We keep losing orders because we have no 200 A three-phase meter base: the outdoor wall box that a utility's plug-in meter pushes into. Electrical contractors buy them at the wholesaler's counter, mostly on price, so make it cheap. Plan on 20,000 a year. Wall space is tight: at most 225 mm wide, 480 high overall, 140 deep without the meter, and 6 kg so one person can hold it up.

The meter is ANSI form 16S. It has seven upright blades, 19 x 2.4 mm, in two rows 73 mm apart and four even columns spanning 73; the upper row's third place from the left is empty. The rim is 175 across and 13 thick, the glass up to 163. Behind the rim's seat the base reaches 10 and the blades 32. It should push in by hand, 600 N at most, and the seat must stand 450 N when someone leans on it. Ratings are 200 A, 160 A continuous, 600 V, 10 kA fault. Keep live metal 8 mm apart through air and 12.7 over surfaces. Service is four-wire, with terminals for 6 AWG to 350 kcmil (4.7 to 17.3 mm bare), tightened to 17 N·m. Code wants 102 mm of bending room for the usual 4/0 and 127 for 350 kcmil. Conduit comes in on top by a 1-1/2 NPT thread. Other runs leave by the back, sides or bottom; the back must offer every size from 1 to 2-1/2 inch. It has to be rainproof, Type 3R. One seal or padlock with a 9.5 mm shackle must guard everything, and an electrician must be able to change a burnt terminal from the front, with the box still on the wall.

We're an ordinary electrical enclosure maker: machining, paint line, presses, brakes, welding and assembly in house, with outside suppliers for plastics and rubber, castings, extrusions, springs, plating and fasteners.

**Design reasoning**

## What the meter and the cables demand

Depths below run from the outside of the back, heights and sides from the meter's centre. Three loads matter:

- Clamping: 17 N·m on an M14 screw gives about 17 / (0.2 x 0.014) = 6.1 kN.
- Plugging in: 600 N over seven blades allows 86 N each.
- Leaning: 450 N, or 225 N on each of two seats.

The largest conductor needs an 18 mm cradle. With walls and a closing nut, a lug becomes 34 mm wide, but the jaws stand only 24.3 mm apart. That conflict sets the layout.

## Fitting wide lugs to narrow jaw columns

| Question | Chosen | Alternative, and why it loses |
|---|---|---|
| Phase lugs | Straps step half a column aside, so lugs stand 48.7 apart with 14.7 between them | Lugs in line with their jaws, in two tiers: 22 of lug plus 8 of air more at each end, 60 in all. The height limit leaves 1 |
| Neutral | One bar for both cables, beside the block | A fourth lug at each end: these need a 159 mm copper link and more joints |
| Cable entry | Laid in from the front, closed by a sliding nut | Closed tube: a stiff cable must be fed in lengthwise within about 127 mm |
| Box | Folded channel with welded ends | One pan drawn 105 deep: a hard draw, and it leaves no skirt to lap over the cover's top edge against rain |

The load straps are 8 mm longer than the line straps. A lower lug's nut slides up towards the jaw to come out. It is 19 long and finds 23.7 there; with the short strap it would find 15.7.

## The stack between wall and meter

The seat is at 104, so the meter's base reaches back to 94. The stack is bridge top 24, liner 0.8, block 9.5, strap 4, lug floor 9, cable 17.3 and clamp screw 25: 89.6 in all. That leaves 4.4 on the largest cable. The bridge therefore stays low, yet keeps a 20.8 mm wireway behind it. Its two arms run out to the walls and up to the seats.

## A grip that holds and still lets go

Each jaw has two 1.5 mm leaves of half-hard copper, 20 wide: 60 mm², or 3.3 A/mm² at 200 A, and 4.0 if all the current crossed the small spring-catch holes. Warm copper relaxes, so a steel C-spring supplies most of the grip. I estimate 55 to 83 N a face. At a friction of 0.45 the worst blade takes 2 x 83 x 0.45 = 75 N, and seven take 525 N. A guide on each jaw steers the blade's outer edge.

Strap, jaw and guide are clamped metal to metal by one bolt, with no plastic in the joint.

## Keeping the wrench's torque out of the jaw

Two anchor screws, 34 apart, hold each strap at the ends of its lug. They share the torque: 17 / 0.034 = 500 N each. Their square nuts sit in pockets behind the block. Take out both screws and the terminal comes off forwards, while the nuts stay under their holes.

The slide nut's ledges overlap the lug's lips by 2 mm a side over 19 mm. Bearing pressure is 6,070 / 76 = 80 MPa, modest for 6061-T6.

Twelve of the anchor nuts are live and lie just in front of the earthed bridge. A 0.8 mm film separates them and stands out 3 mm past the block to lengthen the surface path. The block's barriers rise 22 mm between poles, and its earthed screws lie in deep wells.

## Rain, conduit and one seal

The cap laps the walls from outside. The cover's top edge goes 4 mm up behind the cap's skirt, its flanges lap the sides, and its slot hangs on a tongue of the bottom. The latch's hook drops through that tongue; its 12 mm eye hangs below, and a seal in it can't pass back. The cover's collar also traps the meter's rim, so one seal guards both cover and meter.

The hub covers a raised lip in the cap. Its 15 mm of thread, cut straight (NPSC) to take tapered NPT conduit, gives 6.8 turns. The neck is offset towards the wall.

## Pieces and processes at 20,000 a year

| Pieces | Material | Process | What it asks of the shape |
|---|---|---|---|
| Body, cap, cover | galvanised DX51D, 1.2 | stamped, folded, powder coated | one thickness, drawn collars for threads |
| Bottom; bridge | DX51D, 1.5; 2 | stamped, folded | notched corners, holes clear of bends; the bridge's arms fold last |
| Hub | aluminium A380 | die cast, then threaded | draft, even walls |
| Block | BMC | compression moulded | draft, cored back, no undercuts |
| Liner | PC V0 film | die cut | flat |
| Jaws, straps | copper ETP | stamped, tinned | flat or simply bent |
| Neutral tag | copper ETP | sawn from bar, tinned | straight |
| Lugs, neutral bar, slide nuts, earth lugs | 6061-T6 | sawn from extrusion, drilled, tinned | one section throughout |
| Jaw springs | spring steel | formed strip | wide bends |
| Blade guides | S355 | stamped, zinc plated | open bends |
| Latch, rivet | stainless 304 | stamped; cold headed | – |
| Square nuts | C10C | cold headed, tapped | one nut for jaws and anchors |

Screws, bolts, conical and wave washers and spring pins are bought in standard sizes, and so is the plastic blank that comes with the box. Making the cap, body and cover 1.5 thick would add about 0.7 kg of steel to a product sold on price, and bring it to 6.5 against the 6 allowed. Yet the NEC's article 312 asks for at least 1.35 mm in meter socket enclosures. So 1.2 stays open: the sheet must grow and mass be saved elsewhere, or the buyer allow more.

## Order of assembly

1. Weld bottom and cap to the body; coat, masking the earthing patches.
2. Screw in the earth lugs, then the bridge, then the neutral bar.
3. On the bench, bolt up the seven terminals and screw them to the block over their nuts.
4. Lay in the liner, screw down the block, and fit the neutral lead, slide nuts and clamp screws.
5. Fit the hub; rivet the latch to the cover and hang it; pack the blank with the box.

## Check against the brief

| Target | Verdict |
|---|---|
| 225 x 480 x 140 mm | Met: 203 wide over the cover, 479 high with the latch shut, 124 deep from wall to collar |
| 6 kg | To be weighed: about 5.8 kg, with the blank, in 1.2 sheet; 6.5 in 1.5, which would miss |
| Meter fit | Met: jaws on the given grid; 163 glass in a 168 x 171 opening; 1 mm of play on the rim |
| Push-in, 600 N | To be tested; estimate 525 N |
| Lean, 450 N | To be tested. The bridge's arms carry the seats, so that 2 mm steel takes the moment: even with all of it on one seat, at up to 19 mm on a 76 x 2 section, 450 x 19 / (76 x 2² / 6) = 169 MPa, and DX51D is sure of 270 before it breaks. It is sure of no yield point, so the test must also show that the arms spring back. Supports welded to the 1.2 wall would put 469 MPa into 76 mm of it. The arms also lean inwards, by an estimated 2 mm with the load shared and 4 with it all on one seat |
| 200 A, 160 A continuous, 600 V, 10 kA | To be tested for temperature, withstand voltage and fault |
| 8 mm air, 12.7 mm surface | To be measured; estimates, counted round the barriers, are at least 9.8 and 12.7, with nothing spare over surfaces. The rear knockout stays below the block: partly behind it, a metal bushing there would leave 9.8 of air |
| Cable range, 17 N·m | Range met by geometry; torque to be tested |
| 102 mm bending room | Met: 127 at the phase lugs, 193 or more at the neutral |
| 127 mm for 350 kcmil | Met only at nominal size, with nothing spare: 223 - 83.5 - 11 - 1.5 = 127 at the lower phase lugs. Tolerances must not eat into it, or the box must take up the 1 mm of height left. A box 24 shorter at each end would leave only 103. The hub's thread pays for the height: with 2 more of it the whole would stand 481 |
| Conduit | Met: 1-1/2 hub; all five sizes at the back, 1-1/2 in the sides, 2 and 1-1/4 in the bottom |
| Type 3R | To be tested, and only with the meter in; there is no gasket |
| One seal, 9.5 shackle | Met, with a 12 mm eye for cover and meter; the hub's four screws can be reached from outside, so they are one-way screws |
| Terminal changed from the front | Met: two screws for a phase; one and the lead's screw for the neutral jaw; the neutral bar follows once the terminals beside it are off |
| Cheap, 20,000 a year | Not costed; piece prices and tooling are to be worked out |

Besides the sheet's thickness, one miss stays open. The lugs hold 350 kcmil and the box bends it to code, but four such cables don't pass the hub, whose 1-1/2 thread the brief fixes: even bare, their bundle is 2.414 x 17.3 = 41.8 mm across, and the throat is 40. Four of the usual 4/0, 16.3 across in THHN, would fill 4 x 16.3² / 41² = 63% of the conduit, where code allows 40. The buyer must be asked for a larger hub, or to bring such cables in elsewhere.

I accept two lesser points. One bridge screw hides behind the neutral bar, and the block covers one of six wall fixings. With the meter out, the upper jaws stay live, so each box is to come with a plastic blank, its rim 175 across and 13 thick like the meter's, that takes the meter's place under the sealed cover. The blank isn't in the model yet and must be added before release.

design.py (build123d, millimetres) builds the pieces and their assembly, and ends with product, the parts list, where each made piece names the folder of its shop programs. Its other words: bodies: what moves as one, the first standing still; joins: how the copies of a body hold; joints: a tree, each at 0 in the pose drawn; after: joints that move first; holds_by: the pair that keeps a setting, or hand, or load; lifts_off: kept on by its weight, or free to be pulled out; flexible: thin and springy; stops: copies that meet at the end of a range; order: each copy with the way it comes from, and how far; show: about six seconds of the product at work; stands: false if it is held, hung or bolted down; mounted: what a wall, door or bench holds; set: formed after fitting; comes_out: pulls right out; carries: the load of its use; yearly: how many are made in a year; spec: the ratings, loads, sizes and flows of such a product; turn: leaves its place by turning; tools: tool points with their payload; harnesses: wires and cables with their ends, holds and runs, cut to length. Part 1 of 2:

FILE: design.py
"""Rectangular 7-jaw meter base: 200 A, 600 V, ringless, with a 1-1/2 inch hub."""
from math import sqrt

from build123d import *


# What lies parallel to the wall is laid out as (up, across, out from the back).
BOTH = (1, -1)
ON = (Align.CENTER, Align.CENTER, Align.MIN)
UNDER = (Align.CENTER, Align.CENTER, Align.MAX)
M5, M5_CLOSE, M5_CLEAR, M5_PITCH = 5, 5.3, 5.5, 0.8
M4, M4_PITCH = 4, 0.7

# Body and cap
WIDTH, HEIGHT, DEPTH = 198, 438, 105
T = 1.2
BODY_H = HEIGHT - 2 * T
CAP_W, CAP_DEPTH, SKIRT, CORNER_GAP = WIDTH + 2 * T, 110, 13, 0.3
BOSS_D, BOSS_TOP, BOSS_H, BOSS_R, SLUG_D = 24, 14, 4, 3, 8
BOSS_ROWS, BOSS_SIDE = (28, 127, 405), 75
BOSSES = [(up, s * BOSS_SIDE) for up in BOSS_ROWS[::2] for s in BOTH] + [(up, 0) for up in BOSS_ROWS[1:]]
CONDUIT = {"2-1/2": 75.4, "2": 62.7, "1-1/2": 50.4, "1-1/4": 44, "1": 34.9}  # UL 50 knockouts
TIES = [(55, 175, 295)] * 3 + [(55, 145, 325), (55,)]
REAR_KO, RING_STEP, TIE_W, SLUG_TIES, CRACK = (65, 0), 0.5, 2.5, (90,), 0.1
BACK_KOS = [(REAR_KO, d, ties) for d, ties in zip(CONDUIT.values(), TIES)] + [(boss, SLUG_D, SLUG_TIES) for boss in BOSSES]
SIDE_KO, KO_STEP, KO_TIES = (50, 62), 0.3, (90, 270)
METER_UP, PEG_UP, FIX_SIDE = 223, 247, 68.5  # the meter sits level with the bridge's screws
EARTH_UP, EARTH_SIDES = 99, (-74, 86)
BACK_SCREWS = [(METER_UP, s * FIX_SIDE) for s in BOTH] + [(EARTH_UP, side) for side in EARTH_SIDES]
COLLAR_H, COLLAR_CLEAR, PEG_HOLE = 1.4, 7, 6
PEG = (3, 1.2)
PIP, PIP_UP, PIP_SIDES, PIP_HOLE = (1.6, 0.6), 7, (16, 83), 3
STOP_PITCH, STOP_L, STOP_W, STOP_H = (23.5, 14), 5, 3.5, 0.9

# Hub, 1-1/2 inch, its neck set toward the wall
FLANGE, FLANGE_H, FLANGE_R, HUB_OUT, HUB_SCREWS = 79, 7, 6, 40, 62
NECK_D, NECK_DRAFT, NECK_OFFSET, HUB_H, THROAT = 55, 3.5, 10.5, 22, 40
NPT_D, NPT_BORE, NPT_PITCH = 47.9, 44.9, 25.4 / 11.5  # straight coupling thread (NPSC) for 1-1/2 NPT conduit
RECESS_D, RECESS_H, LIP_D, LIP_H = 72, 3.5, 64, 2.5

# Bottom, cover and latch
BOTTOM_T, BOTTOM_DEPTH, BOTTOM_H = 1.5, DEPTH - 0.5 - T, 14
BOTTOM_KOS = [((58, 0), CONDUIT["2"]), *[((34, s * 64), CONDUIT["1-1/4"]) for s in BOTH], ((83, -45), 12.7)]  # room for all locknuts
DRAINS, DRAIN_D = [(86, s * 82) for s in BOTH], 4
TONGUE_W, TONGUE_L, TONGUE_NOTCH = 44, 11, (4, 78)
COVER_LAP, COVER_FOOT, COVER_FLANGE, COVER_TAB, LEAD_IN = 4, 1.5, 13, (5, WIDTH - 1), 3
COVER_H, COVER_SLOT = HEIGHT - SKIRT + COVER_LAP, (BOTTOM_T + COVER_FOOT, TONGUE_W + 2)
BASE = COVER_FOOT + 2 * T  # the box begins above the cover's lower flange
ROOF = BASE + HEIGHT
# ANSI C12.10 meter: glass to 163, rim 175 x 13; its base reaches 10 behind the seat, its blades 32
RIM_ROOM, DOME_D, DOME_H, SEAT = 181, 190, 13, DEPTH - 1
OPENING = (171, 168)  # higher than wide, so that the cover drops out of the cap clear of the glass
LATCH_T, LATCH_W, HOOK_R, HOOK_W, HOOK_ARC = 1.5, 14, 34, 20, 31
EAR_W, EAR_H, EYE_D = 12, 12, 12  # the eye takes a 9.5 shackle
PIVOT = Vector(BOTTOM_T + LATCH_W / 2, 1 - HOOK_R)
HOOK_SLOT, LATCH_OPEN, LATCH_STOP, LATCH_STOP_AT = (LATCH_T + 1, HOOK_W + 5), 110, (4, 0.7), 12
RIVET_D, SHOULDER_D, SHOULDER_H, RIVET_HEAD, RIVET_TAIL = 4, 6, LATCH_T + 0.8, (12, 2), (6, 1.8)
RIVET_HOLE, LATCH_HOLE = 4.3, 6.2  # the cover's hole leaves room for its powder coat

# Terminals; a pole is its row (line above, load below), its column and the side to which its strap steps
BLADES = 73  # ANSI C12.7 form 16S: upright blades 19 x 2.4
ROW, PITCH = BLADES / 2, BLADES / 3
LINE, LOAD = BOTH
POLES = [(r, column * PITCH, s) for r in BOTH for column, s in ((1.5, 1), (0.5, -1), (-1.5, -1))]
JAWS = [(r, column) for r, column, _ in POLES] + [(LOAD, -PITCH / 2)]
JAW_T, JAW_L, JAW_W, JAW_H, JAW_GAP, WAIST = 1.5, 20, 16, 54, 2, 43
SPRING_T, SPRING_R, SPRING_W, SPRING_REACH, CATCH, CATCH_HOLE = 0.8, 3.2, 12, 19, (2, 0.6), 3.3
SPRING_PRELOAD = 3.5  # degrees that each arm is bent further than it sits
GUIDE_T, GUIDE_R, GUIDE_W, JAW_NUT_W, JAW_NUT_T = 2, 3, 10, 12, 5
STRAP_T, PAD_L, ANCHORS, TAG_ANCHOR, TAG_SCREW, TAG_END = 4, 48, 34, 24, ROW, 43
WASHER_D, WASHER_T, HEX_AF, RING_T = 11, 1.2, 8, 0.8
LUG_AT = {LINE: 39, LOAD: 47}  # 127 to bend the cables at each end of the box; the load nuts go in between jaw and lug
LUGS = [(r * (ROW + LUG_AT[r]), column + s * PITCH / 2) for r, column, s in POLES]
ANCHOR_HOLES = [(up + s * ANCHORS / 2, across) for up, across in LUGS for s in BOTH] + [(TAG_ANCHOR - ROW, -PITCH / 2)]
FLOOR, CRADLE_R, CRADLE_UP, VEE = 9, 9, 6.5, 0.1  # 6 AWG to 350 kcmil; the shallow vee leaves no strand loose
NUT_UP = FLOOR + 19.5  # passes over the insulation of the largest cable
NUT_L, NUT_W, NUT_T, NUT_LEDGE, NUT_HOOK, NUT_PLAY = 19, 22, 14, 9.5, 0.25, 0.4
PIN_D, PIN_L, PIN_ROOM = 2, 8, 3
LUG_L, LUG_W, LUG_H, LUG_BOLTS = NUT_L + PIN_ROOM, 34, NUT_UP + NUT_T, 12
CLAMP_D, CLAMP_L, CLAMP_PITCH, POINT = 14, 25, 2, 0.6
BAR_L, BAR_SIDE, BAR_FOOT, BAR_FOOT_T, BAR_DROP = LUG_L + NUT_L, 74, 37, 11, 10
BAR_LEAD, BAR_SCREWS = (0, -25), [(s * 13, -29) for s in BOTH]
EARTH_W, EARTH_TANG, EARTH_BARREL, EARTH_H, EARTH_AT = 10, (5, 5), 9, 19, -10.5
EARTH_BORE, EARTH_BORE_OUT, EARTH_SET, EARTH_RELIEF = 7, 9, (6, 10), 1.8  # to 4 AWG

# Bridge and block
BRIDGE_TOP = 24  # a little low, so that the meter clears the clamp screws by 4 on the largest cable
PLATE_T, BRIDGE_L, BRIDGE_W, HAT_W, LINER_T = 2, 162, 155, 118, 0.8
LINER_LAP = 3  # the liner stands out past the block, for creepage from the live nuts to earth
SUPPORT_L, SUPPORT_W, SUPPORT_R, ARM_PLAY = 76, 19, 81, 0.5  # the meter's seats, on arms of the bridge
BLOCK_L, BLOCK_W, BLOCK_H, WALL, DECK_T = 211, 122, 9.5, 3, 4
BLOCK_MID, DECK = (LUG_AT[LINE] - LUG_AT[LOAD]) / 2, BRIDGE_TOP + LINER_T + BLOCK_H
WELLS, WELL_D = [(BLOCK_MID + r * 72, s * PITCH) for r in BOTH for s in BOTH], 11
BRIDGE_COLLARS = WELLS + [(up, BAR_SIDE + across) for up, across in BAR_SCREWS]
BARRIER_FROM, BARRIER_H, GUSSET_H, CHEEK_H, SEAT_PLAY = 16, 22, 11, 3.5, 0.5
HEAD_ROOM = 10.5  # between two nut pockets: wider than a lug bolt's head, narrower than a nut


def symmetric(half):
    return [(-y, z) for y, z in reversed(half)] + half


# Middle lines of the bent sections
BODY_LINE = symmetric([((WIDTH - T) / 2, T / 2), ((WIDTH - T) / 2, DEPTH)])
COVER_LINE = symmetric([(WIDTH / 2 + 1.5 * T, T / 2), (WIDTH / 2 + 1.5 * T, T - COVER_FLANGE)])
RETURN_LINE = [(T, T / 2), (-1.5 * T, T / 2), (-1.5 * T, T - COVER_FLANGE)]
EAR = HOOK_W / 2 + 2 * LATCH_T
EAR_LINE = [(-EAR, EAR_H), (-EAR, LATCH_T / 2), (0, LATCH_T / 2)]
BRIDGE_FOOT = T + 1.5 * PLATE_T - BRIDGE_TOP
BRIDGE_LINE = symmetric([((HAT_W - PLATE_T) / 2, PLATE_T / 2), ((HAT_W - PLATE_T) / 2, BRIDGE_FOOT), (BRIDGE_W / 2, BRIDGE_FOOT)])
ARM_SIDE, ARM_TOP = (WIDTH - PLATE_T) / 2 - T - ARM_PLAY, SEAT - BRIDGE_TOP + PLATE_T / 2
ARM_LINE = [(BRIDGE_W / 2 - PLATE_T, BRIDGE_FOOT), (ARM_SIDE, BRIDGE_FOOT), (ARM_SIDE, ARM_TOP), (ARM_SIDE + PLATE_T / 2 - SUPPORT_W, ARM_TOP)]
LEG, LEAF, ARM = (JAW_W - JAW_T) / 2, (JAW_GAP + JAW_T) / 2, (JAW_GAP + SPRING_T) / 2 + JAW_T
JAW_LINE = symmetric([(LEG, JAW_T / 2), (LEG, 9), (LEAF, WAIST - 6), (LEAF, WAIST + 6), (LEAF + 2.8, JAW_H)])
SPRING_LINE = symmetric([(ARM + 2.2, SPRING_T / 2), (ARM, SPRING_REACH - 4.5), (ARM, SPRING_REACH + 5), (ARM + 1.5, SPRING_REACH + 8.5)])
GUIDE_EAR = (JAW_L + GUIDE_T) / 2 + 0.3
GUIDE_LINE = [(-JAW_L / 2, GUIDE_T / 2), (GUIDE_EAR, GUIDE_T / 2), (GUIDE_EAR, WAIST + 2), (GUIDE_EAR + 2.5, JAW_H - JAW_T)]


def bent(line, t, r=None):
    """Section of a sheet, t thick, with bends of inner radius r."""
    with BuildSketch() as section:
        with BuildLine():
            FilletPolyline(*line, radius=(r or t) + t / 2)
        trace(line_width=t)
    return section.sketch


def knockout(d, step, t=T):
    """A disc that stands a step out of the sheet."""
    Cylinder(d / 2, 4 * t, mode=Mode.SUBTRACT)
    with Locations((0, 0, step)):
        Cylinder(d / 2, t, align=ON)


def cracks(d, ties):
    """The cuts right through the sheet that leave a knockout on its ties; the paint seals them."""
    with BuildSketch() as cuts:
        Circle((d + CRACK) / 2)
        Circle((d - CRACK) / 2, mode=Mode.SUBTRACT)
        with Locations([Rot(Z=-angle) * Pos(0, d / 2) for angle in ties]):
            Rectangle(TIE_W + CRACK, TIE_W, mode=Mode.SUBTRACT)
    return cuts.sketch


def die_roll(d):
    """The furrow that shearing leaves round a knockout."""
    with Locations((0, 0, -RING_STEP / 2)):
        Torus(d / 2, 0.6, mode=Mode.SUBTRACT)


def dimple(d, h, t):
    with Locations((0, 0, t)):
        Cone(d / 2 + h, d / 2, h, align=ON)
    Cone(d / 2 + h, d / 2, h, align=ON, mode=Mode.SUBTRACT)


def collar(d, h, t):
    Cylinder((d + t) / 2, t + h, align=ON)
    Cylinder(d / 2, t + h, align=ON, mode=Mode.SUBTRACT)


def tray_line(span, h, t=T):
    return symmetric([((span - t) / 2, t / 2), ((span - t) / 2, h)])


def tray(depth, width, h, t=T):
    """A pan with four folded flanges and notched corners; its back is at x = 0."""
    with BuildPart() as pan:
        with BuildSketch(Plane.YZ.offset(depth / 2)):
            add(bent(tray_line(width, h, t), t))
        extrude(amount=depth / 2 - 2 * t, both=True)
        with BuildSketch(Plane.XZ), Locations((depth / 2, 0)):
            add(bent(tray_line(depth, h, t), t))
        extrude(amount=width / 2 - 2 * t, both=True)
    return pan.part


def body_form():
    """The channel with all that the forming die strikes into its back."""
    foot = BOSS_D / 2 + BOSS_R
    with BuildPart() as boss:
        with BuildSketch(Plane.XZ):
            add(bent([(0, T / 2 - BOSS_H), (BOSS_TOP / 2, T / 2 - BOSS_H), (BOSS_D / 2, T / 2), (foot, T / 2)], T, BOSS_R))
        revolve()
        with Locations((0, 0, -BOSS_H)):
            knockout(SLUG_D, -RING_STEP)
            die_roll(SLUG_D)
    with BuildPart() as stop:
        with BuildSketch(Plane.XZ):
            Trapezoid(STOP_L, STOP_H, 50, align=(Align.CENTER, Align.MIN))
        extrude(amount=STOP_W / 2, both=True)
    with BuildPart() as form:
        with BuildSketch(Plane.YZ):
            add(bent(BODY_LINE, T))
        extrude(amount=BODY_H)
        with Locations(BOSSES):
            Cylinder(foot, T, align=ON, mode=Mode.SUBTRACT)
            add(boss.part)
        with Locations(REAR_KO):  # the rings stand out and lie flush in turn
            for ring, (d, angles) in enumerate(zip(CONDUIT.values(), TIES)):
                knockout(d, 0 if ring % 2 else -RING_STEP)
                die_roll(d)
                with Locations([Rot(Z=-angle) * Pos(0, d / 2) for angle in angles]):
                    knockout(TIE_W, -RING_STEP)
        with Locations([(PEG_UP, s * FIX_SIDE) for s in BOTH]):  # pegs locate the bridge
            dimple(*PEG, T)
        with Locations([(PIP_UP, side) for side in PIP_SIDES]):  # pips locate the bottom for welding
            dimple(*PIP, T)
        with Locations((EARTH_UP, EARTH_SIDES[0])), GridLocations(*STOP_PITCH, 2, 2):  # stops keep the earth lug straight
            with Locations((0, 0, T)):
                add(stop.part)
            add(stop.part, mode=Mode.SUBTRACT)
        with Locations(BACK_SCREWS):  # screw collars with drawn-in mouths
            Cylinder((M5 + T) / 2, T + COLLAR_H, align=ON)
            Cone(M5 / 2 + 1.5, M5 / 2, T / 3, align=ON, mode=Mode.SUBTRACT)
    return form.part


def back_cracks():
    with BuildPart() as cuts:
        with BuildSketch():
            for place, d, ties in BACK_KOS:
                add(Pos(place) * cracks(d, ties))
        extrude(amount=BOSS_H + T, both=True)
    return cuts.part


def make_body():
    sides = [Plane((SIDE_KO[0], s * WIDTH / 2, SIDE_KO[1]), x_dir=(1, 0, 0), z_dir=(0, -s, 0)) for s in BOTH]
    with BuildPart() as body:
        add(body_form())
        with Locations(BACK_SCREWS):
            Hole(M5 / 2)
        with Locations(sides):  # these knockouts are cut and pressed back flush
            die_roll(CONDUIT["1-1/2"])
        with BuildSketch(*sides):
            add(cracks(CONDUIT["1-1/2"], KO_TIES))
        extrude(amount=2 * T, mode=Mode.SUBTRACT)
        add(back_cracks(), mode=Mode.SUBTRACT)
    return body.part


def make_cap():
    with BuildPart() as cap:
        add(tray(CAP_DEPTH, CAP_W, SKIRT))
        with BuildSketch(Plane.XY.offset(2 * T)), Locations((CAP_DEPTH / 2, 0)):  # the skirts close the corners
            with GridLocations(CAP_DEPTH - T, 1, 2, 1):
                Rectangle(T, CAP_W)
            with GridLocations(1, CAP_W - T, 1, 2):
                Rectangle(CAP_DEPTH - 2 * (T + CORNER_GAP), T)
        extrude(amount=SKIRT - 2 * T)
        with Locations((HUB_OUT + T, 0)):
            with GridLocations(HUB_SCREWS, HUB_SCREWS, 2, 2):
                collar(M5, COLLAR_H, T)
            with Locations(Pos(Z=T) * Rot(X=180)):  # rain lip under the hub
                collar(LIP_D, LIP_H, T)
    return cap.part


def make_bottom():  # its slotted tongue carries the cover and takes the latch
    with BuildPart() as bottom:
        add(tray(BOTTOM_DEPTH, WIDTH - 2 * T, BOTTOM_H, BOTTOM_T))
        with Locations((BOTTOM_DEPTH, 0)):  # the front flange is notched for the tongue and the rivet's tail
            Box(*TONGUE_NOTCH, BOTTOM_H, align=(Align.MAX, Align.CENTER, Align.MIN), mode=Mode.SUBTRACT)
        with BuildSketch():
            with Locations((BOTTOM_DEPTH, 0)):
                RectangleRounded(2 * TONGUE_L, TONGUE_W, LEAD_IN)
            with Locations((DEPTH + LATCH_T / 2, 0)):
                RectangleRounded(*HOOK_SLOT, BOTTOM_T / 2, mode=Mode.SUBTRACT)
        extrude(amount=BOTTOM_T)
        for place, d in BOTTOM_KOS:
            with Locations(place):
                knockout(d, KO_STEP, BOTTOM_T)
            extrude(Pos(place) * cracks(d, KO_TIES), 2 * BOTTOM_T, both=True, mode=Mode.SUBTRACT)
        with Locations(DRAINS):
            Hole(DRAIN_D / 2)
        with BuildSketch(Plane.YZ), Locations([(-side, PIP_UP) for side in PIP_SIDES]):
            Circle(PIP_HOLE / 2)
        extrude(amount=BOTTOM_T, mode=Mode.SUBTRACT)
    return bottom.part


def cover_form():
    """The flanged panel with its drawn collar, before it is trimmed and pierced."""
    foot = DOME_D / 2 + 3.5
    with BuildPart() as form:
        with BuildSketch(Plane.YZ.offset(-COVER_FOOT)):
            add(bent(COVER_LINE, T))
        extrude(amount=COVER_FOOT + COVER_H)
        with BuildSketch(Plane.XZ), Locations((-COVER_FOOT, 0)):  # the lower flange laps under the bottom
            add(bent(RETURN_LINE, T))
        extrude(amount=WIDTH / 2, both=True)
        with Locations((METER_UP, 0)):
            Hole(foot)
        with BuildSketch(Plane.XZ), Locations((METER_UP, T / 2)):
            add(bent([(0, DOME_H), (RIM_ROOM / 2, DOME_H), (DOME_D / 2, 0), (foot, 0)], T, 3 * T))
        revolve(axis=Axis((METER_UP, 0, 0), (0, 0, 1)))
        with Locations(Pos(PIVOT) * Rot(Z=-LATCH_OPEN) * Pos((LATCH_W + LATCH_STOP[0]) / 2, LATCH_STOP_AT)):
            knockout(*LATCH_STOP)
    return form.part


def make_cover():  # its collar traps the meter's rim; its slot rests bare on the tongue, which earths it
    with BuildPart() as cover:
        add(cover_form())
        with Locations(PIVOT):
            Hole(RIVET_HOLE / 2)
        with BuildSketch():
            with Locations((COVER_H, 0)):  # the top edge goes up behind the cap's skirt, led by its chamfers
                Rectangle(2 * COVER_TAB[0], 2 * WIDTH)
                tab = Rectangle(*COVER_TAB, align=(Align.MAX, Align.CENTER), mode=Mode.PRIVATE)
            add(tab.face().chamfer_2d(LEAD_IN, LEAD_IN, tab.vertices().group_by(Axis.X)[-1]), mode=Mode.SUBTRACT)
            with Locations((METER_UP, 0)):
                SlotOverall(*OPENING)
            with Locations((BOTTOM_T - COVER_SLOT[0] / 2, 0)):
                RectangleRounded(*COVER_SLOT, T / 2)
        extrude(amount=DOME_H + 2 * T, both=True, mode=Mode.SUBTRACT)
    return cover.part


def latch_outline():
    """Arm and hook."""
    with BuildSketch() as outline:
        SlotCenterPoint((HOOK_R / 2, 0), (0, 0), LATCH_W)
        with BuildLine(mode=Mode.PRIVATE):
            path = CenterArc((0, 0), HOOK_R, 0, HOOK_ARC)
        SlotArc(path, HOOK_W)
    return outline.sketch


def make_latch():  # shut, its eye hangs under the tongue, and a seal through it can't pass the slot
    with BuildPart() as latch:
        extrude(latch_outline(), LATCH_T)
        Hole(LATCH_HOLE / 2)
        with PolarLocations(HOOK_R, 1, HOOK_ARC):
            Hole(EYE_D / 2)
        with BuildSketch(Plane.YZ.offset(HOOK_R)):  # an ear for the finger
            add(bent(EAR_LINE, LATCH_T))
        extrude(amount=EAR_W / 2, both=True)
        fillet(latch.edges().filter_by(Axis.Y).group_by(Axis.Z)[-1], 3)
    return latch.part


def make_rivet(tail=RIVET_TAIL):  # the latch turns on its shoulder
    with BuildPart() as rivet:
        Cylinder(SHOULDER_D / 2, SHOULDER_H, align=ON)
        with Locations((0, 0, SHOULDER_H)):
            Cylinder(RIVET_HEAD[0] / 2, RIVET_HEAD[1], align=ON)
        chamfer(rivet.edges().sort_by(Axis.Z)[-1], POINT)
        Cylinder(RIVET_D / 2, T, align=UNDER)
        with Locations((0, 0, -T)):
            Cylinder(tail[0] / 2, tail[1], align=UNDER)
    return rivet.part


def hub_casting():
    with BuildPart() as casting:
        with BuildSketch(), Locations((0, NECK_OFFSET)):
            RectangleRounded(FLANGE, FLANGE, FLANGE_R)
        extrude(amount=FLANGE_H, taper=2)
        fillet(casting.edges().group_by(Axis.Z)[-1], 0.6)
        with BuildSketch(Plane.XY.offset(FLANGE_H)):
            Circle(NECK_D / 2)
        extrude(amount=HUB_H - FLANGE_H, taper=NECK_DRAFT)
        fillet(casting.edges(Select.LAST).filter_by(GeomType.CIRCLE), 0.6)
        with BuildSketch(), Locations((0, NECK_OFFSET)):
            Circle(RECESS_D / 2)
        extrude(amount=RECESS_H, taper=10, mode=Mode.SUBTRACT)
        fillet(casting.edges(Select.LAST).sort_by(Axis.Z)[-1], 1)
        with BuildSketch():  # the throat stops the conduit and shields the cables from its edge
            Circle(THROAT / 2 + 0.5)
        extrude(amount=FLANGE_H, taper=4, mode=Mode.SUBTRACT)
        with BuildSketch(Plane.XY.offset(HUB_H)):
            Circle(NPT_D / 2 - NPT_PITCH)
        extrude(amount=FLANGE_H - HUB_H, taper=2.5, mode=Mode.SUBTRACT)
        with Locations((0, NECK_OFFSET)), GridLocations(HUB_SCREWS, HUB_SCREWS, 2, 2):
            Cone(M5_CLEAR / 2 + 0.4, M5_CLEAR / 2, FLANGE_H, align=ON, mode=Mode.SUBTRACT)
    return casting.part


def make_hub():
    with BuildPart() as hub:
        add(hub_casting())
        with Locations((0, 0, HUB_H)):
            Hole(NPT_D / 2, HUB_H - FLANGE_H)
    return hub.part


def make_bridge():  # carries the block and bonds the neutral bar to bare patches of the back
    with BuildPart() as bridge:
        with BuildSketch(Plane.YZ.offset(BLOCK_MID)):
            add(bent(BRIDGE_LINE, PLATE_T))
        extrude(amount=BRIDGE_L / 2, both=True)
        with BuildSketch(Plane.YZ):  # arms run out to the walls and up; the meter's rim stops on their shelves
            for s in BOTH:
                add(bent([(s * side, out) for side, out in ARM_LINE], PLATE_T))
        extrude(amount=SUPPORT_L / 2, both=True)
        with Locations((0, 0, ARM_TOP)):  # clears the meter's base
            Cylinder(SUPPORT_R, 2 * PLATE_T, mode=Mode.SUBTRACT)
        with GridLocations(1, 2 * FIX_SIDE, 1, 2):
            Hole(COLLAR_CLEAR / 2)
            with Locations((PEG_UP - METER_UP, 0)):
                Hole(PEG_HOLE / 2)
        with Locations(BRIDGE_COLLARS), Locations(Pos(Z=PLATE_T) * Rot(X=180)):
            collar(M5, COLLAR_H, PLATE_T)
    return bridge.part


def block_outline(inset=0, lap=0):
    """It has a bay for the neutral bar's foot."""
    with BuildSketch() as outline:
        with Locations((BLOCK_MID, 0)):
            RectangleRounded(BLOCK_L + 2 * (lap - inset), BLOCK_W + 2 * (lap - inset), 2 * WALL + lap - inset)
        with Locations((0, BAR_SIDE)):
            RectangleRounded(BAR_L + 2 + 2 * inset, 2 * (BAR_FOOT + 1 + inset), 1 + inset, mode=Mode.SUBTRACT)
    return outline.sketch


def make_liner():  # shuts the block's back, between its live nuts and the bridge
    with BuildPart() as liner:
        extrude(block_outline(lap=LINER_LAP), LINER_T)
        with Locations(WELLS):
            Hole(M5_CLEAR / 2)
    return liner.part


def make_block():  # one moulding for all seven jaws
    top, pocket = Plane.XY.offset(BLOCK_H), JAW_NUT_W + SEAT_PLAY
    with BuildPart() as block:
        extrude(block_outline(), BLOCK_H, taper=1)
        with BuildSketch():  # cored from behind, between ribs; a pocket keeps each anchor nut under its hole and from turning
            add(block_outline(WALL))
            with GridLocations(1, 2 * PITCH, 1, 2):
                Rectangle(2 * BLOCK_L, WALL, mode=Mode.SUBTRACT)
            with GridLocations(BAR_L + 2 + WALL, 1, 2, 1):
                Rectangle(WALL, BLOCK_W, mode=Mode.SUBTRACT)
            Rectangle(2 * BLOCK_L, WALL, mode=Mode.SUBTRACT)
            with Locations(LUGS):
                Rectangle(ANCHORS + pocket + 2 * WALL, pocket + 2 * WALL + 1, mode=Mode.SUBTRACT)
                Rectangle(ANCHORS, HEAD_ROOM)
            with Locations(ANCHOR_HOLES[-1]):
                Rectangle(pocket + 2 * WALL + 1, PITCH, mode=Mode.SUBTRACT)
            with Locations(ANCHOR_HOLES):
                Rectangle(pocket, pocket)
        extrude(amount=BLOCK_H - DECK_T, taper=1, mode=Mode.SUBTRACT)
        with Locations(ANCHOR_HOLES):
            Hole(M5_CLEAR / 2)
        with BuildSketch(top):  # windows for the heads of the lug and jaw bolts, and for the tag's screw
            with Locations(LUGS):
                SlotCenterToCenter(LUG_BOLTS, WASHER_D + 1)
            with Locations([(r * ROW, column) for r, column in JAWS]):
                Circle((WASHER_D + 1) / 2)
            with Locations((TAG_SCREW - ROW, -PITCH / 2)):
                Circle(COLLAR_CLEAR / 2)
        extrude(amount=-DECK_T, taper=2, mode=Mode.SUBTRACT)
        with BuildSketch(top):  # barriers between the poles: two run to the ends, the others up to the straps' steps
            for r in BOTH:
                step, end = ROW + LUG_AT[r] - PAD_L / 2 - 1, BLOCK_L / 2 + r * BLOCK_MID - 1
                for column in range(-2, 3):
                    reach = end if column % 2 else step
                    with Locations((r * (BARRIER_FROM + reach) / 2, column * PITCH)):
                        Rectangle(reach - BARRIER_FROM, WALL)
                with Locations((r * (step - WALL / 2), -PITCH / 2), (r * (ROW - (JAW_L + WALL) / 2 - 1), 1.5 * PITCH)):
                    Rectangle(WALL, PITCH)  # cross walls shield the neutral jaw and the neutral bar
            add(block_outline(SEAT_PLAY), mode=Mode.INTERSECT)
        extrude(amount=BARRIER_H, taper=1)
        with Locations(WELLS):  # the earthed screws lie deep in wells
            Cone(WELL_D / 2 + WALL, WELL_D / 2 + WALL + 0.2, BLOCK_H, align=ON)
            Hole(M5_CLEAR / 2)
            with Locations((0, 0, BLOCK_H)):
                Cone(WELL_D / 2 + WALL, WELL_D / 2 + WALL - 0.4, BARRIER_H, align=ON)
            with Locations((0, 0, DECK_T)):
                Cone(WELL_D / 2, WELL_D / 2 + 0.5, BLOCK_H + BARRIER_H, align=ON, mode=Mode.SUBTRACT)
        with BuildSketch(top), GridLocations(BLADES, PITCH, 2, 5), GridLocations(JAW_L - 2 * WALL, 1, 2, 1):
            Rectangle(WALL, PITCH - JAW_W - SEAT_PLAY)  # gussets keep the jaws upright
        extrude(amount=GUSSET_H, taper=1)
        with BuildSketch(top), Locations([(up + r * ANCHORS / 2, across) for (up, across), (r, *_) in zip(LUGS, POLES)]):
            with GridLocations(1, JAW_W + SEAT_PLAY + WALL, 1, 2):  # cheeks take the clamp screw's torque off the jaw
                Rectangle(LUG_L / 2, WALL)
        extrude(amount=CHEEK_H, taper=1)
    return block.part


def make_jaw():  # two flared leaves of half-hard copper grip a blade 19 x 2.4, under a film of contact grease
    with BuildPart() as jaw:  # the gap is drawn as stamped, before the spring narrows it
        with BuildSketch(Plane.YZ):
            add(bent(JAW_LINE, JAW_T))
        extrude(amount=JAW_L / 2, both=True)
        Hole(M5_CLOSE / 2, JAW_T)
        with Locations(Pos(Z=WAIST) * Rot(X=90)):
            Hole(CATCH_HOLE / 2)
    return jaw.part


def make_jaw_spring():  # a C-clip whose dimples catch in the leaves
    with BuildPart() as spring:
        with BuildSketch(Plane.YZ):
            add(bent(SPRING_LINE, SPRING_T, SPRING_R))
        extrude(amount=SPRING_W / 2, both=True)
        with Locations([Plane((0, s * (ARM + SPRING_T / 2), SPRING_REACH), z_dir=(0, -s, 0)) for s in BOTH]):
            dimple(*CATCH, SPRING_T)
    return spring.part


def make_blade_guide():  # lies on the jaw's base and steers the blade's edge
    with BuildPart() as guide:
        with BuildSketch(Plane.YZ):
            add(bent(GUIDE_LINE, GUIDE_T, GUIDE_R))
        extrude(amount=GUIDE_W / 2, both=True)
        Hole(M5_CLOSE / 2)
    return guide.part


def make_jaw_nut():  # square, so that the jaw's legs or a pocket of the block keep it from turning
    with BuildPart() as nut:
        Box(JAW_NUT_W, JAW_NUT_W, JAW_NUT_T)
        Hole(M5 / 2)
    return nut.part


def strap_outline(row, overrun=0):
    """A stem under the jaw and, half a pitch aside, a pad under the lug."""
    heel, step, kink, toe = -JAW_L / 2 - overrun, LUG_AT[row] - PAD_L / 2, LUG_AT[row] - ANCHORS / 2, LUG_AT[row] + PAD_L / 2 + overrun
    edge, aside = JAW_W / 2, PITCH / 2
    with BuildSketch() as outline:
        Polygon((heel, -edge), (kink, -edge), (kink + aside, aside - edge), (toe, aside - edge),
                (toe, aside + edge), (step, aside + edge), (step, edge), (heel, edge), align=None)
        fillet(outline.vertices().filter_by_position(Axis.X, 0, LUG_AT[row]), STRAP_T / 2)
    return outline.sketch


def strap_holes(row):
    return [(0, 0)] + [(LUG_AT[row] + s * apart / 2, PITCH / 2) for apart in (LUG_BOLTS, ANCHORS) for s in BOTH]


def make_strap(row=LINE):  # lies flat on the block, screwed down at both ends of its lug
    with BuildPart() as strap:
        extrude(strap_outline(row), STRAP_T / 2, both=True)
        with Locations(strap_holes(row)):
            Hole(M5_CLEAR / 2)
    return strap.part


def make_load_strap():
    return make_strap(LOAD)


def make_neutral_tag():  # carries the seventh jaw and takes its lead
    with BuildPart() as tag:
        with Locations(((TAG_END - JAW_L / 2) / 2, 0)):
            Box(TAG_END + JAW_L / 2, JAW_W, STRAP_T)
        with Locations((0, 0), (TAG_ANCHOR, 0)):
            Hole(M5_CLEAR / 2)
        with Locations((TAG_SCREW, 0)):
            Hole(M4 / 2)
    return tag.part


def lug_section(foot=0):
    """A cradle with two hooked grooves for the slide nut."""
    groove, lip = NUT_W / 2 + NUT_PLAY, NUT_UP + NUT_LEDGE
    sill, side = NUT_UP - NUT_PLAY, CRADLE_R + 4
    with BuildSketch() as section:
        Polygon(*symmetric([(CRADLE_R, 0), (side, FLOOR - 1), (side, sill - 6), (LUG_W / 2, sill - 2), (LUG_W / 2, LUG_H)]), align=None)
        if foot:
            with Locations((0, BAR_DROP)):
                Rectangle(foot, BAR_FOOT_T, align=(Align.MAX, Align.MIN))
        fillet(section.vertices(), 0.6 if foot else 2)
        Polygon(*symmetric([(CRADLE_R, FLOOR + CRADLE_UP), (CRADLE_R, sill), (groove, sill), (groove, lip + NUT_HOOK * (groove - CRADLE_R)),
                            (CRADLE_R, lip), (CRADLE_R, LUG_H)]), align=None, mode=Mode.SUBTRACT)
        with Locations((0, FLOOR + CRADLE_UP)):
            Circle(CRADLE_R, mode=Mode.SUBTRACT)
        Polygon(*symmetric([(CRADLE_R, 1), (CRADLE_R, FLOOR + VEE * CRADLE_R)]), (0, FLOOR), align=None)
    return section.sketch


def pin_seat(length):
    """A pin crosses the lower end of one groove; the slide nut drops onto it."""
    return Pos(PIN_ROOM - (length + PIN_D) / 2, LUG_W / 2, NUT_UP + NUT_LEDGE / 2) * Rot(X=90)


def make_lug():  # the cable is laid in from the front; its bolts end flush with the floor
    with BuildPart() as lug:
        with BuildSketch(Plane.YZ):
            add(lug_section())
        extrude(amount=LUG_L / 2, both=True)
        with GridLocations(LUG_BOLTS, 1, 2, 1):
            Hole(M5 / 2)
        with Locations(pin_seat(LUG_L)):
            Cylinder(PIN_D / 2, PIN_L, align=ON, mode=Mode.SUBTRACT)
    return lug.part


def make_neutral_bar():  # two lay-in places beside the block, on a foot that is screwed to the bridge
    with BuildPart() as bar:
        with BuildSketch(Plane.YZ):
            add(lug_section(BAR_FOOT))
        extrude(amount=BAR_L / 2, both=True)
        with Locations(BAR_SCREWS):
            Hole(M5_CLEAR / 2)
        with Locations(BAR_LEAD):
            Hole(M4 / 2)
        with Locations(pin_seat(BAR_L)):
            Cylinder(PIN_D / 2, PIN_L, align=ON, mode=Mode.SUBTRACT)
    return bar.part


def nut_section():
    neck = CRADLE_R - NUT_PLAY
    with BuildSketch() as section:
        Polygon(*symmetric([(NUT_W / 2, 0), (NUT_W / 2, NUT_LEDGE + NUT_HOOK * (NUT_W / 2 - CRADLE_R)),
                            (neck, NUT_LEDGE - NUT_HOOK * NUT_PLAY), (neck, NUT_T)]), align=None)
    return section.sketch


def make_slide_nut():  # closes the cradle and carries the clamp screw
    with BuildPart() as nut:
        with BuildSketch(Plane.YZ):
            add(nut_section())
        extrude(amount=NUT_L / 2, both=True)
        Hole(CLAMP_D / 2)
    return nut.part


def earth_section():
    with BuildSketch() as section:
        with Locations((EARTH_AT, 0)):
            Rectangle(EARTH_TANG[0] - EARTH_AT, EARTH_TANG[1], align=Align.MIN)
            Rectangle(EARTH_BARREL, EARTH_H, align=(Align.CENTER, Align.MIN))
        fillet(section.vertices(), 0.4)
    return section.sketch


def make_earth_lug():  # on a bare patch of the back; one takes the earth rod's wire, one the load's
    with BuildPart() as lug:
        with BuildSketch(Plane.YZ):
            add(earth_section())
        extrude(amount=EARTH_W / 2, both=True)
        Hole(M5_CLEAR / 2)
        with Locations((0, 0, EARTH_RELIEF)):  # drilled out for the back's collar
            Cylinder(COLLAR_CLEAR / 2, EARTH_RELIEF, align=UNDER, mode=Mode.SUBTRACT)
            Cone(COLLAR_CLEAR / 2, 0, 0.3 * COLLAR_CLEAR, align=ON, mode=Mode.SUBTRACT)
        with Locations((0, EARTH_AT, EARTH_BORE_OUT)):
            Cylinder(EARTH_BORE / 2, EARTH_BARREL + 2, rotation=(90, 0, 0), mode=Mode.SUBTRACT)
            Cylinder(EARTH_SET[0] / 2, EARTH_H, align=ON, mode=Mode.SUBTRACT)
    return lug.part


# Standard parts
def shank(d, length):
    with BuildPart() as rod:
        Cylinder(d / 2, length, align=UNDER)
        chamfer(rod.edges().sort_by(Axis.Z)[0], POINT)
    return rod.part


def cross_recess(top):
    with BuildPart() as recess:
        with BuildSketch(Plane.XZ, Plane.YZ):
            Polygon(*symmetric([(0.8, top - 2.4), (2.5, top)]), align=None)
        extrude(amount=0.5, both=True)
    return recess.part


def make_bolt(length, head=3.5):
    with BuildPart() as bolt:
        add(shank(M5, length))
        with BuildSketch():
            RegularPolygon(HEX_AF / 2, 6, major_radius=False)
        extrude(amount=head)
    return bolt.part


def make_hub_screw(head=3.5):  # one-way: turned back, the driver rides up the slot's ramps
    with BuildPart() as slot:
        with BuildSketch(Plane.YZ):
            Polygon((-0.6, head), (-0.6, head - 1.5), (0.6, head - 1.5), (4, head), align=None)
        extrude(amount=M5)
    with BuildPart() as screw:
        Cylinder(4.75, head, align=ON)
        fillet(screw.edges().sort_by(Axis.Z)[-1], 1.5)
        add(shank(M5, 12))
        for turn in (0, 180):
            add(Rot(Z=turn) * slot.part, mode=Mode.SUBTRACT)
    return screw.part


def make_pan_screw(d, length):
    across, head = {M4: (8, 3.1), M5: (9.5, 3.7)}[d]
    with BuildPart() as screw:
        Cylinder(across / 2, head, align=ON)
        fillet(screw.edges().sort_by(Axis.Z)[-1], across / 5)
        add(shank(d, length))
        add(cross_recess(head), mode=Mode.SUBTRACT)
    return screw.part


def make_set_screw(d, length, key):
    with BuildPart() as screw:
        add(shank(d, length))
        with BuildSketch():
            RegularPolygon(key / 2, 6, major_radius=False)
        extrude(amount=-0.4 * length, mode=Mode.SUBTRACT)
    return screw.part


def make_stop_pin():
    with BuildPart() as pin:
        Cylinder(PIN_D / 2, PIN_L, align=ON)
        Hole(0.3 * PIN_D)
    return pin.part


def make_wave_washer():
    with BuildPart() as washer:
        Cylinder(6, 0.5, align=ON)
        Hole(3.2)
    return washer.part


def make_washer():
    with BuildPart() as washer:  # conical, pressed flat
        Cylinder(WASHER_D / 2, WASHER_T, align=UNDER)
        Hole(M5_CLOSE / 2)
    return washer.part


def run_down(seat_r, d, length):
    """Height of a set screw's top over the axis of the round seat on which its point bears."""
    return length - POINT - sqrt(seat_r**2 - (d / 2) ** 2)


def at(up, across, out):
    return Plane.ZX.location * Pos(BASE + up, across, out)

# Places; a jaw's x points away from the meter's middle, a lug's x up
JAW_PLACES = [at(METER_UP + r * ROW, column, DECK + STRAP_T) * Rot(Z=90 - 90 * r) for r, column in JAWS]
STRAP_PLACES = [jaw * Pos(Z=-STRAP_T / 2) * Rot(X=90 - 90 * r * s) for jaw, (r, _, s) in zip(JAW_PLACES, POLES)]
LUG_PLACES = [at(METER_UP + up, across, DECK + STRAP_T) for up, across in LUGS]
ANCHOR_PLACES = [at(METER_UP + up, across, DECK + STRAP_T) for up, across in ANCHOR_HOLES]
BAR_PLACE, BAR_FOOT_TOP = at(METER_UP, BAR_SIDE, BRIDGE_TOP - BAR_DROP), BAR_DROP + BAR_FOOT_T
CLAMP_PLACES = [place * Pos(PIN_ROOM / 2, 0) for place in LUG_PLACES + [BAR_PLACE * Pos(s * NUT_L / 2, 0) for s in BOTH]]
PIN_PLACES = [lug * pin_seat(LUG_L) for lug in LUG_PLACES] + [BAR_PLACE * pin_seat(BAR_L)]
CLAMP_TOP = FLOOR + VEE * (CLAMP_D / 2 - POINT) + CLAMP_L  # run down on the empty cradle
LEAD_PLACES = [JAW_PLACES[-1] * Pos(-TAG_SCREW, 0), BAR_PLACE * Pos(*BAR_LEAD, BAR_FOOT_TOP)]
EARTH_PLACES = [at(EARTH_UP, side, T) * Rot(Z=-90) for side in EARTH_SIDES]
LATCH_PLACE = at(PIVOT.X, PIVOT.Y, DEPTH + T) * Rot(Z=90 - LATCH_OPEN)  # unsealed, against its stop
UNDER_STRAP = Pos(Z=-STRAP_T) * Rot(X=180)
SPRUNG = {name: [seat * Pos(Z=WASHER_T) for seat in seats] for name, seats in {  # the screws that have a conical washer
    "Jaw bolt": [jaw * UNDER_STRAP for jaw in JAW_PLACES],
    "Lug bolt": [lug * Pos(s * LUG_BOLTS / 2, 0) * UNDER_STRAP for lug in LUG_PLACES for s in BOTH],
    "Anchor screw": ANCHOR_PLACES,
    "Bridge screw": [at(METER_UP, s * FIX_SIDE, T + PLATE_T) for s in BOTH],
    "Bonding screw": [BAR_PLACE * Pos(*hole, BAR_FOOT_TOP) for hole in BAR_SCREWS],
    "Earth lug screw": [lug * Pos(Z=EARTH_TANG[1]) for lug in EARTH_PLACES]}.items()}

if __name__ == "__main__":
    jaw, spring, guide, jaw_nut = make_jaw(), make_jaw_spring(), make_blade_guide(), make_jaw_nut()
    strap, load_strap, lug, slide_nut, earth_lug = make_strap(), make_load_strap(), make_lug(), make_slide_nut(), make_earth_lug()
    hub_screw, bolt, washer, terminal_screw = make_hub_screw(), make_bolt(14), make_washer(), make_pan_screw(M4, 6)
    clamp_screw, earth_screw, pin = make_set_screw(CLAMP_D, CLAMP_L, 6), make_set_screw(*EARTH_SET, 3), make_stop_pin()
    screw = {length: make_pan_screw(M5, length) for length in (6, 10, 14, 16)}
    assembly = Compound(children=[
        at(0, 0, 0) * make_body(),  # Body-1
        Pos(0, -T, ROOF) * Rot(Z=90) * Rot(X=180) * make_cap(),  # Cap-1
        Pos(0, T, BASE) * Rot(Z=90) * make_bottom(),  # Bottom-1
        at(0, 0, DEPTH) * make_cover(),  # Cover-1
        LATCH_PLACE * make_latch(),  # Latch-1
        LATCH_PLACE * Pos(Z=LATCH_T) * make_wave_washer(),  # Wave washer-1
        LATCH_PLACE * make_rivet(),  # Rivet-1
        Pos(0, HUB_OUT - NECK_OFFSET, ROOF) * make_hub(),  # Hub-1
        *[Pos(0, HUB_OUT, ROOF + FLANGE_H) * place * hub_screw for place in GridLocations(HUB_SCREWS, HUB_SCREWS, 2, 2)],  # Hub screw
        at(METER_UP, 0, BRIDGE_TOP - PLATE_T) * make_bridge(),  # Bridge-1
        *[place * screw[6] for place in SPRUNG["Bridge screw"]],  # Bridge screw
        at(METER_UP, 0, BRIDGE_TOP) * make_liner(),  # Liner-1
        at(METER_UP, 0, DECK - BLOCK_H) * make_block(),  # Block-1
        *[at(METER_UP + up, across, DECK - BLOCK_H + DECK_T) * screw[10] for up, across in WELLS],  # Block screw
        *[place * jaw for place in JAW_PLACES],  # Jaw
        *[place * Pos(-SPRING_REACH, 0, WAIST) * Rot(Y=90) * spring for place in JAW_PLACES],  # Jaw spring
        *[place * Pos(Z=JAW_T) * Rot(Z=-90) * guide for place in JAW_PLACES],  # Blade guide
        *[place * Pos(Z=JAW_T + GUIDE_T + JAW_NUT_T / 2) * jaw_nut for place in JAW_PLACES],  # Jaw nut
        *[place * bolt for place in SPRUNG["Jaw bolt"]],  # Jaw bolt
        *[place * strap for place in STRAP_PLACES[:3]],  # Strap
        *[place * load_strap for place in STRAP_PLACES[3:]],  # Load strap
        JAW_PLACES[-1] * Pos(Z=-STRAP_T / 2) * Rot(Z=180) * make_neutral_tag(),  # Neutral tag-1
        *[place * screw[14] for place in SPRUNG["Anchor screw"]],  # Anchor screw
        *[place * Pos(Z=-STRAP_T - DECK_T - JAW_NUT_T / 2) * jaw_nut for place in ANCHOR_PLACES],  # Anchor nut
        *[place * lug for place in LUG_PLACES],  # Lug
        *[place * bolt for place in SPRUNG["Lug bolt"]],  # Lug bolt
        BAR_PLACE * make_neutral_bar(),  # Neutral bar-1
        *[place * screw[16] for place in SPRUNG["Bonding screw"]],  # Bonding screw
        *[place * Pos(Z=RING_T) * terminal_screw for place in LEAD_PLACES],  # Terminal screw
        *[place * pin for place in PIN_PLACES],  # Stop pin
        *[place * Pos(Z=NUT_UP) * slide_nut for place in CLAMP_PLACES],  # Slide nut
        *[place * Pos(Z=CLAMP_TOP) * clamp_screw for place in CLAMP_PLACES],  # Clamp screw
        *[place * earth_lug for place in EARTH_PLACES],  # Earth lug
        *[place * screw[10] for place in SPRUNG["Earth lug screw"]],  # Earth lug screw
        *[place * Pos(0, EARTH_AT, EARTH_BORE_OUT + run_down(EARTH_BORE / 2, *EARTH_SET)) * earth_screw for place in EARTH_PLACES],  # Earth set screw
        *[place * washer for places in SPRUNG.values() for place in places],  # Conical washer
    ])

# With the meter in, the cover is swung SWING_OFF, let down out of the cap and drawn off the glass; only an empty box lets it go on to SWING.
LIFT, SWING_OFF, SWING = COVER_TAB[0] - COVER_LAP, 6, 18.4
COVER_TOP = [0, DEPTH, BASE + COVER_H]
BACKED_OFF, UNSCREWED, NUT_RISE = 7 * 360, 17 * 360, NUT_L - 1
FRONT, BEHIND, ABOVE, RIGHT = [0, 1, 0], [0, -1, 0], [0, 0, 1], [1, 0, 0]


def copies(name, count):
    return [f"{name}-{n + 1}" for n in range(count)]


def put(names, way, travel):
    return {"put": names, "from": way, "travel": travel}


def put_sprung(screws, way, travel):
    """Their conical washers, then the screws."""
    every = [screw for name, places in SPRUNG.items() for screw in copies(name, len(places))]
    return [put([f"Conical washer-{every.index(screw) + 1}" for screw in screws], way, travel), put(screws, way, travel)]


def outward(place, sign=1):
    return [round(sign * v) for v in place.x_axis.direction]


def terminal(n, place):
    """Bench assembly of one jaw with its strap and lug; the seventh has a tag instead."""
    base = [*copies("Strap", 3), *copies("Load strap", 3), "Neutral tag-1"][n - 1]
    steps = [{"put": [f"Jaw-{n}"]}, put([f"Blade guide-{n}"], outward(place), 30), put([f"Jaw nut-{n}"], outward(place, -1), 30),
             put([base], BEHIND, 10), *put_sprung([f"Jaw bolt-{n}"], BEHIND, 20), put([f"Jaw spring-{n}"], outward(place, -1), 60)]
    if n <= len(POLES):
        steps += [put([f"Lug-{n}"], FRONT, 60), put([f"Stop pin-{n}"], RIGHT, 10), *put_sprung([f"Lug bolt-{2 * n - k}" for k in (1, 0)], BEHIND, 30)]
    return {"group": f"terminal {n}", "steps": steps}


GALVANISED, EXTRUDED, PAINT = "galvanised steel DX51D", "aluminium 6061-T6", "#879dab paint"
SQUARE_NUT = {"folder": "jaw_nut", "material": "cold-heading steel C10C", "finish": "zinc steel",
              "threads": [{"male": False, "d": M5, "pitch": M5_PITCH, "from": [0, 0, -JAW_NUT_T / 2], "to": [0, 0, JAW_NUT_T / 2]}]}
product = {
    "name": "Rectangular 7-jaw meter base",
    "yearly": 20000,
    "pieces": {
        "Body": {"folder": "body", "material": GALVANISED, "finish": PAINT},
        "Cap": {"folder": "cap", "material": GALVANISED, "finish": PAINT},
        "Bottom": {"folder": "bottom", "material": GALVANISED, "finish": PAINT},
        "Cover": {"folder": "cover", "material": GALVANISED, "finish": PAINT},
        "Latch": {"folder": "latch", "material": "stainless steel 304", "finish": "stainless steel"},
        "Rivet": {"folder": "rivet", "material": "stainless steel 304", "finish": "stainless steel", "set": True},
        "Hub": {"folder": "hub", "material": "aluminium A380", "finish": "cast aluminium",
                "threads": [{"male": False, "d": NPT_D, "pitch": NPT_PITCH, "from": [0, 0, HUB_H], "to": [0, 0, FLANGE_H]}]},
        "Bridge": {"folder": "bridge", "material": GALVANISED, "finish": "zinc steel"},
        "Liner": {"folder": "liner", "material": "PC V0", "finish": "black plastic"},
        "Block": {"folder": "block", "material": "BMC", "finish": "#a82226 plastic"},
        "Jaw": {"folder": "jaw", "material": "copper ETP", "finish": "tin"},
        "Jaw spring": {"folder": "jaw_spring", "material": "spring steel", "finish": "zinc steel", "flexible": True},
        "Blade guide": {"folder": "blade_guide", "material": "structural steel S355", "finish": "zinc steel"},
        "Jaw nut": SQUARE_NUT,
        "Anchor nut": SQUARE_NUT,
        "Strap": {"folder": "strap", "material": "copper ETP", "finish": "tin"},
        "Load strap": {"folder": "load_strap", "material": "copper ETP", "finish": "tin"},
        "Neutral tag": {"folder": "neutral_tag", "material": "copper ETP", "finish": "tin"},
        "Lug": {"folder": "lug", "material": EXTRUDED, "finish": "tin"},
        "Neutral bar": {"folder": "neutral_bar", "material": EXTRUDED, "finish": "tin"},
        "Slide nut": {"folder": "slide_nut", "material": EXTRUDED, "finish": "tin",
                      "threads": [{"male": False, "d": CLAMP_D, "pitch": CLAMP_PITCH, "from": [0, 0, 0], "to": [0, 0, NUT_T]}]},
        "Earth lug": {"folder": "earth_lug", "material": EXTRUDED, "finish": "tin"},
        "Hub screw": {"bought": "one-way slotted round head screw M5x12", "material": "steel", "finish": "zinc steel", "grams": 3,
                      "threads": [{"male": True, "d": M5, "pitch": M5_PITCH, "from": [0, 0, 0], "to": [0, 0, -12]}]},
        "Bridge screw": {"bought": "ISO7045 M5x6", "finish": "zinc steel"},
        "Terminal screw": {"bought": "ISO7045 M4x6", "finish": "zinc steel"},
        "Earth lug screw": {"bought": "ISO7045 M5x10", "finish": "zinc steel"},
        "Block screw": {"bought": "ISO7045 M5x10", "finish": "zinc steel"},
        "Anchor screw": {"bought": "ISO7045 M5x14", "finish": "zinc steel"},
        "Bonding screw": {"bought": "ISO7045 M5x16", "finish": "zinc steel"},
        "Jaw bolt": {"bought": "ISO4017 M5x14", "finish": "zinc steel"},
        "Lug bolt": {"bought": "ISO4017 M5x14", "finish": "zinc steel"},
        "Stop pin": {"bought": "ISO 8752 spring pin 2x8", "material": "stainless spring steel 301", "finish": "stainless steel", "grams": 0.12},
        "Wave washer": {"bought": "DIN137 M6", "material": "stainless spring steel 301", "finish": "stainless steel"},
        "Conical washer": {"bought": "DIN 6796 conical spring washer 5", "material": "spring steel", "finish": "zinc steel", "grams": 0.7},
        "Clamp screw": {"bought": "ISO4026 M14x25", "finish": "zinc steel"},  # sold in this size as DIN 913
        "Earth set screw": {"bought": "ISO4026 M6x10", "finish": "zinc steel"},
    },
    "bodies": {"box": ["Body-1"], "cover": ["Cover-1", "Rivet-1", "Wave washer-1"], "latch": ["Latch-1"],
               **{f"earth screw {n}": [f"Earth set screw-{n}"] for n in (1, 2)},
               **{f"nut {n}": [f"Slide nut-{n}"] for n in range(1, 9)}, **{f"screw {n}": [f"Clamp screw-{n}"] for n in range(1, 9)}},
    "joins": [*[[name, "Body-1", "weld"] for name in ("Cap-1", "Bottom-1")],  # spot welds
              ["Rivet-1", "Cover-1", "stake"], *[[f"Jaw spring-{n}", f"Jaw-{n}", "snap"] for n in range(1, 8)],
              *[[f"Stop pin-{n}", lug, "press"] for n, lug in enumerate([*copies("Lug", 6), "Neutral bar-1"], 1)]],
    "joints": [
        {"name": "cover", "type": "turn-slide", "on": "box", "moves": "cover", "at": COVER_TOP, "axis": ABOVE, "about": [1, 0, 0],
         "range": {"slide": [0, LIFT], "turn": [0, SWING]}, "lifts_off": True,  # swung out, it is drawn down and then forward
         "holds_by": "hand"},  # shut, it hangs on the tongue and the latch holds it
        {"name": "latch", "type": "hinge", "on": "cover", "moves": "latch", "at": LATCH_PLACE.position, "axis": FRONT,
         "range": [0, LATCH_OPEN], "holds_by": ["Wave washer-1", "Latch-1"]},  # from open to shut
        *[{"name": f"slide {n}", "type": "slide", "on": "box", "moves": f"nut {n}", "at": (place * Pos(Z=NUT_UP + NUT_LEDGE / 2)).position,
           "axis": ABOVE, "after": {"cover.turn": SWING, f"clamp {n}": BACKED_OFF, **({"clamp 7": BACKED_OFF, "slide 7": NUT_RISE} if n == 8 else {})},
           "range": [0, NUT_RISE], "lifts_off": True, "holds_by": "hand"}  # it drops back onto the pin; raised further, it is taken out forward
          for n, place in enumerate(CLAMP_PLACES, 1)],  # in the neutral bar the upper nut rests on the lower, and goes first
        *[{"name": f"clamp {n}", "type": "screw", "on": f"nut {n}", "moves": f"screw {n}", "at": place.position, "axis": FRONT,
           "pitch": CLAMP_PITCH, "range": [0, UNSCREWED], "after": {"cover.turn": SWING}, "comes_out": True} for n, place in enumerate(CLAMP_PLACES, 1)],
        *[{"name": f"earth clamp {n}", "type": "screw", "on": "box", "moves": f"earth screw {n}", "at": (place * Pos(0, EARTH_AT)).position, "axis": FRONT,
           "pitch": 1, "range": [0, UNSCREWED], "after": {"cover.turn": SWING}, "comes_out": True} for n, place in enumerate(EARTH_PLACES, 1)],
    ],
    "stops": [{"joint": "cover.slide", "at": 0, "between": ["Cover-1", "Bottom-1"]}, {"joint": "cover.slide", "at": LIFT, "between": ["Cover-1", "Cap-1"]},
              {"joint": "cover.turn", "at": 0, "between": ["Cover-1", "Body-1"]}, {"joint": "cover.turn", "at": SWING, "between": ["Cover-1", "Cap-1"]},
              {"joint": "latch", "at": 0, "between": ["Latch-1", "Cover-1"]}, {"joint": "latch", "at": LATCH_OPEN, "between": ["Latch-1", "Bottom-1"]},
              *[{"joint": f"slide {n}", "at": 0, "between": [f"Slide nut-{n}", under]}
                for n, under in enumerate([*copies("Stop pin", 6), "Slide nut-8", "Stop pin-7"], 1)]],
    "harnesses": [{"name": "Neutral lead", "after": "Block screw-1",
                   "ends": {"jaw": {"on": "Neutral tag-1", "by": "ring M4", "at": LEAD_PLACES[0].position, "out": [1, 0, 0.3], "row": FRONT},
                            "bar": {"on": "Neutral bar-1", "by": "ring M4", "at": LEAD_PLACES[1].position, "out": [-1, 0, 0.3], "row": FRONT}},
                   "runs": [["jaw", 42, "bar"]],
                   "wires": [["N", "jaw.1", "bar.1", "AWG12 white 600 V", 1]]}],
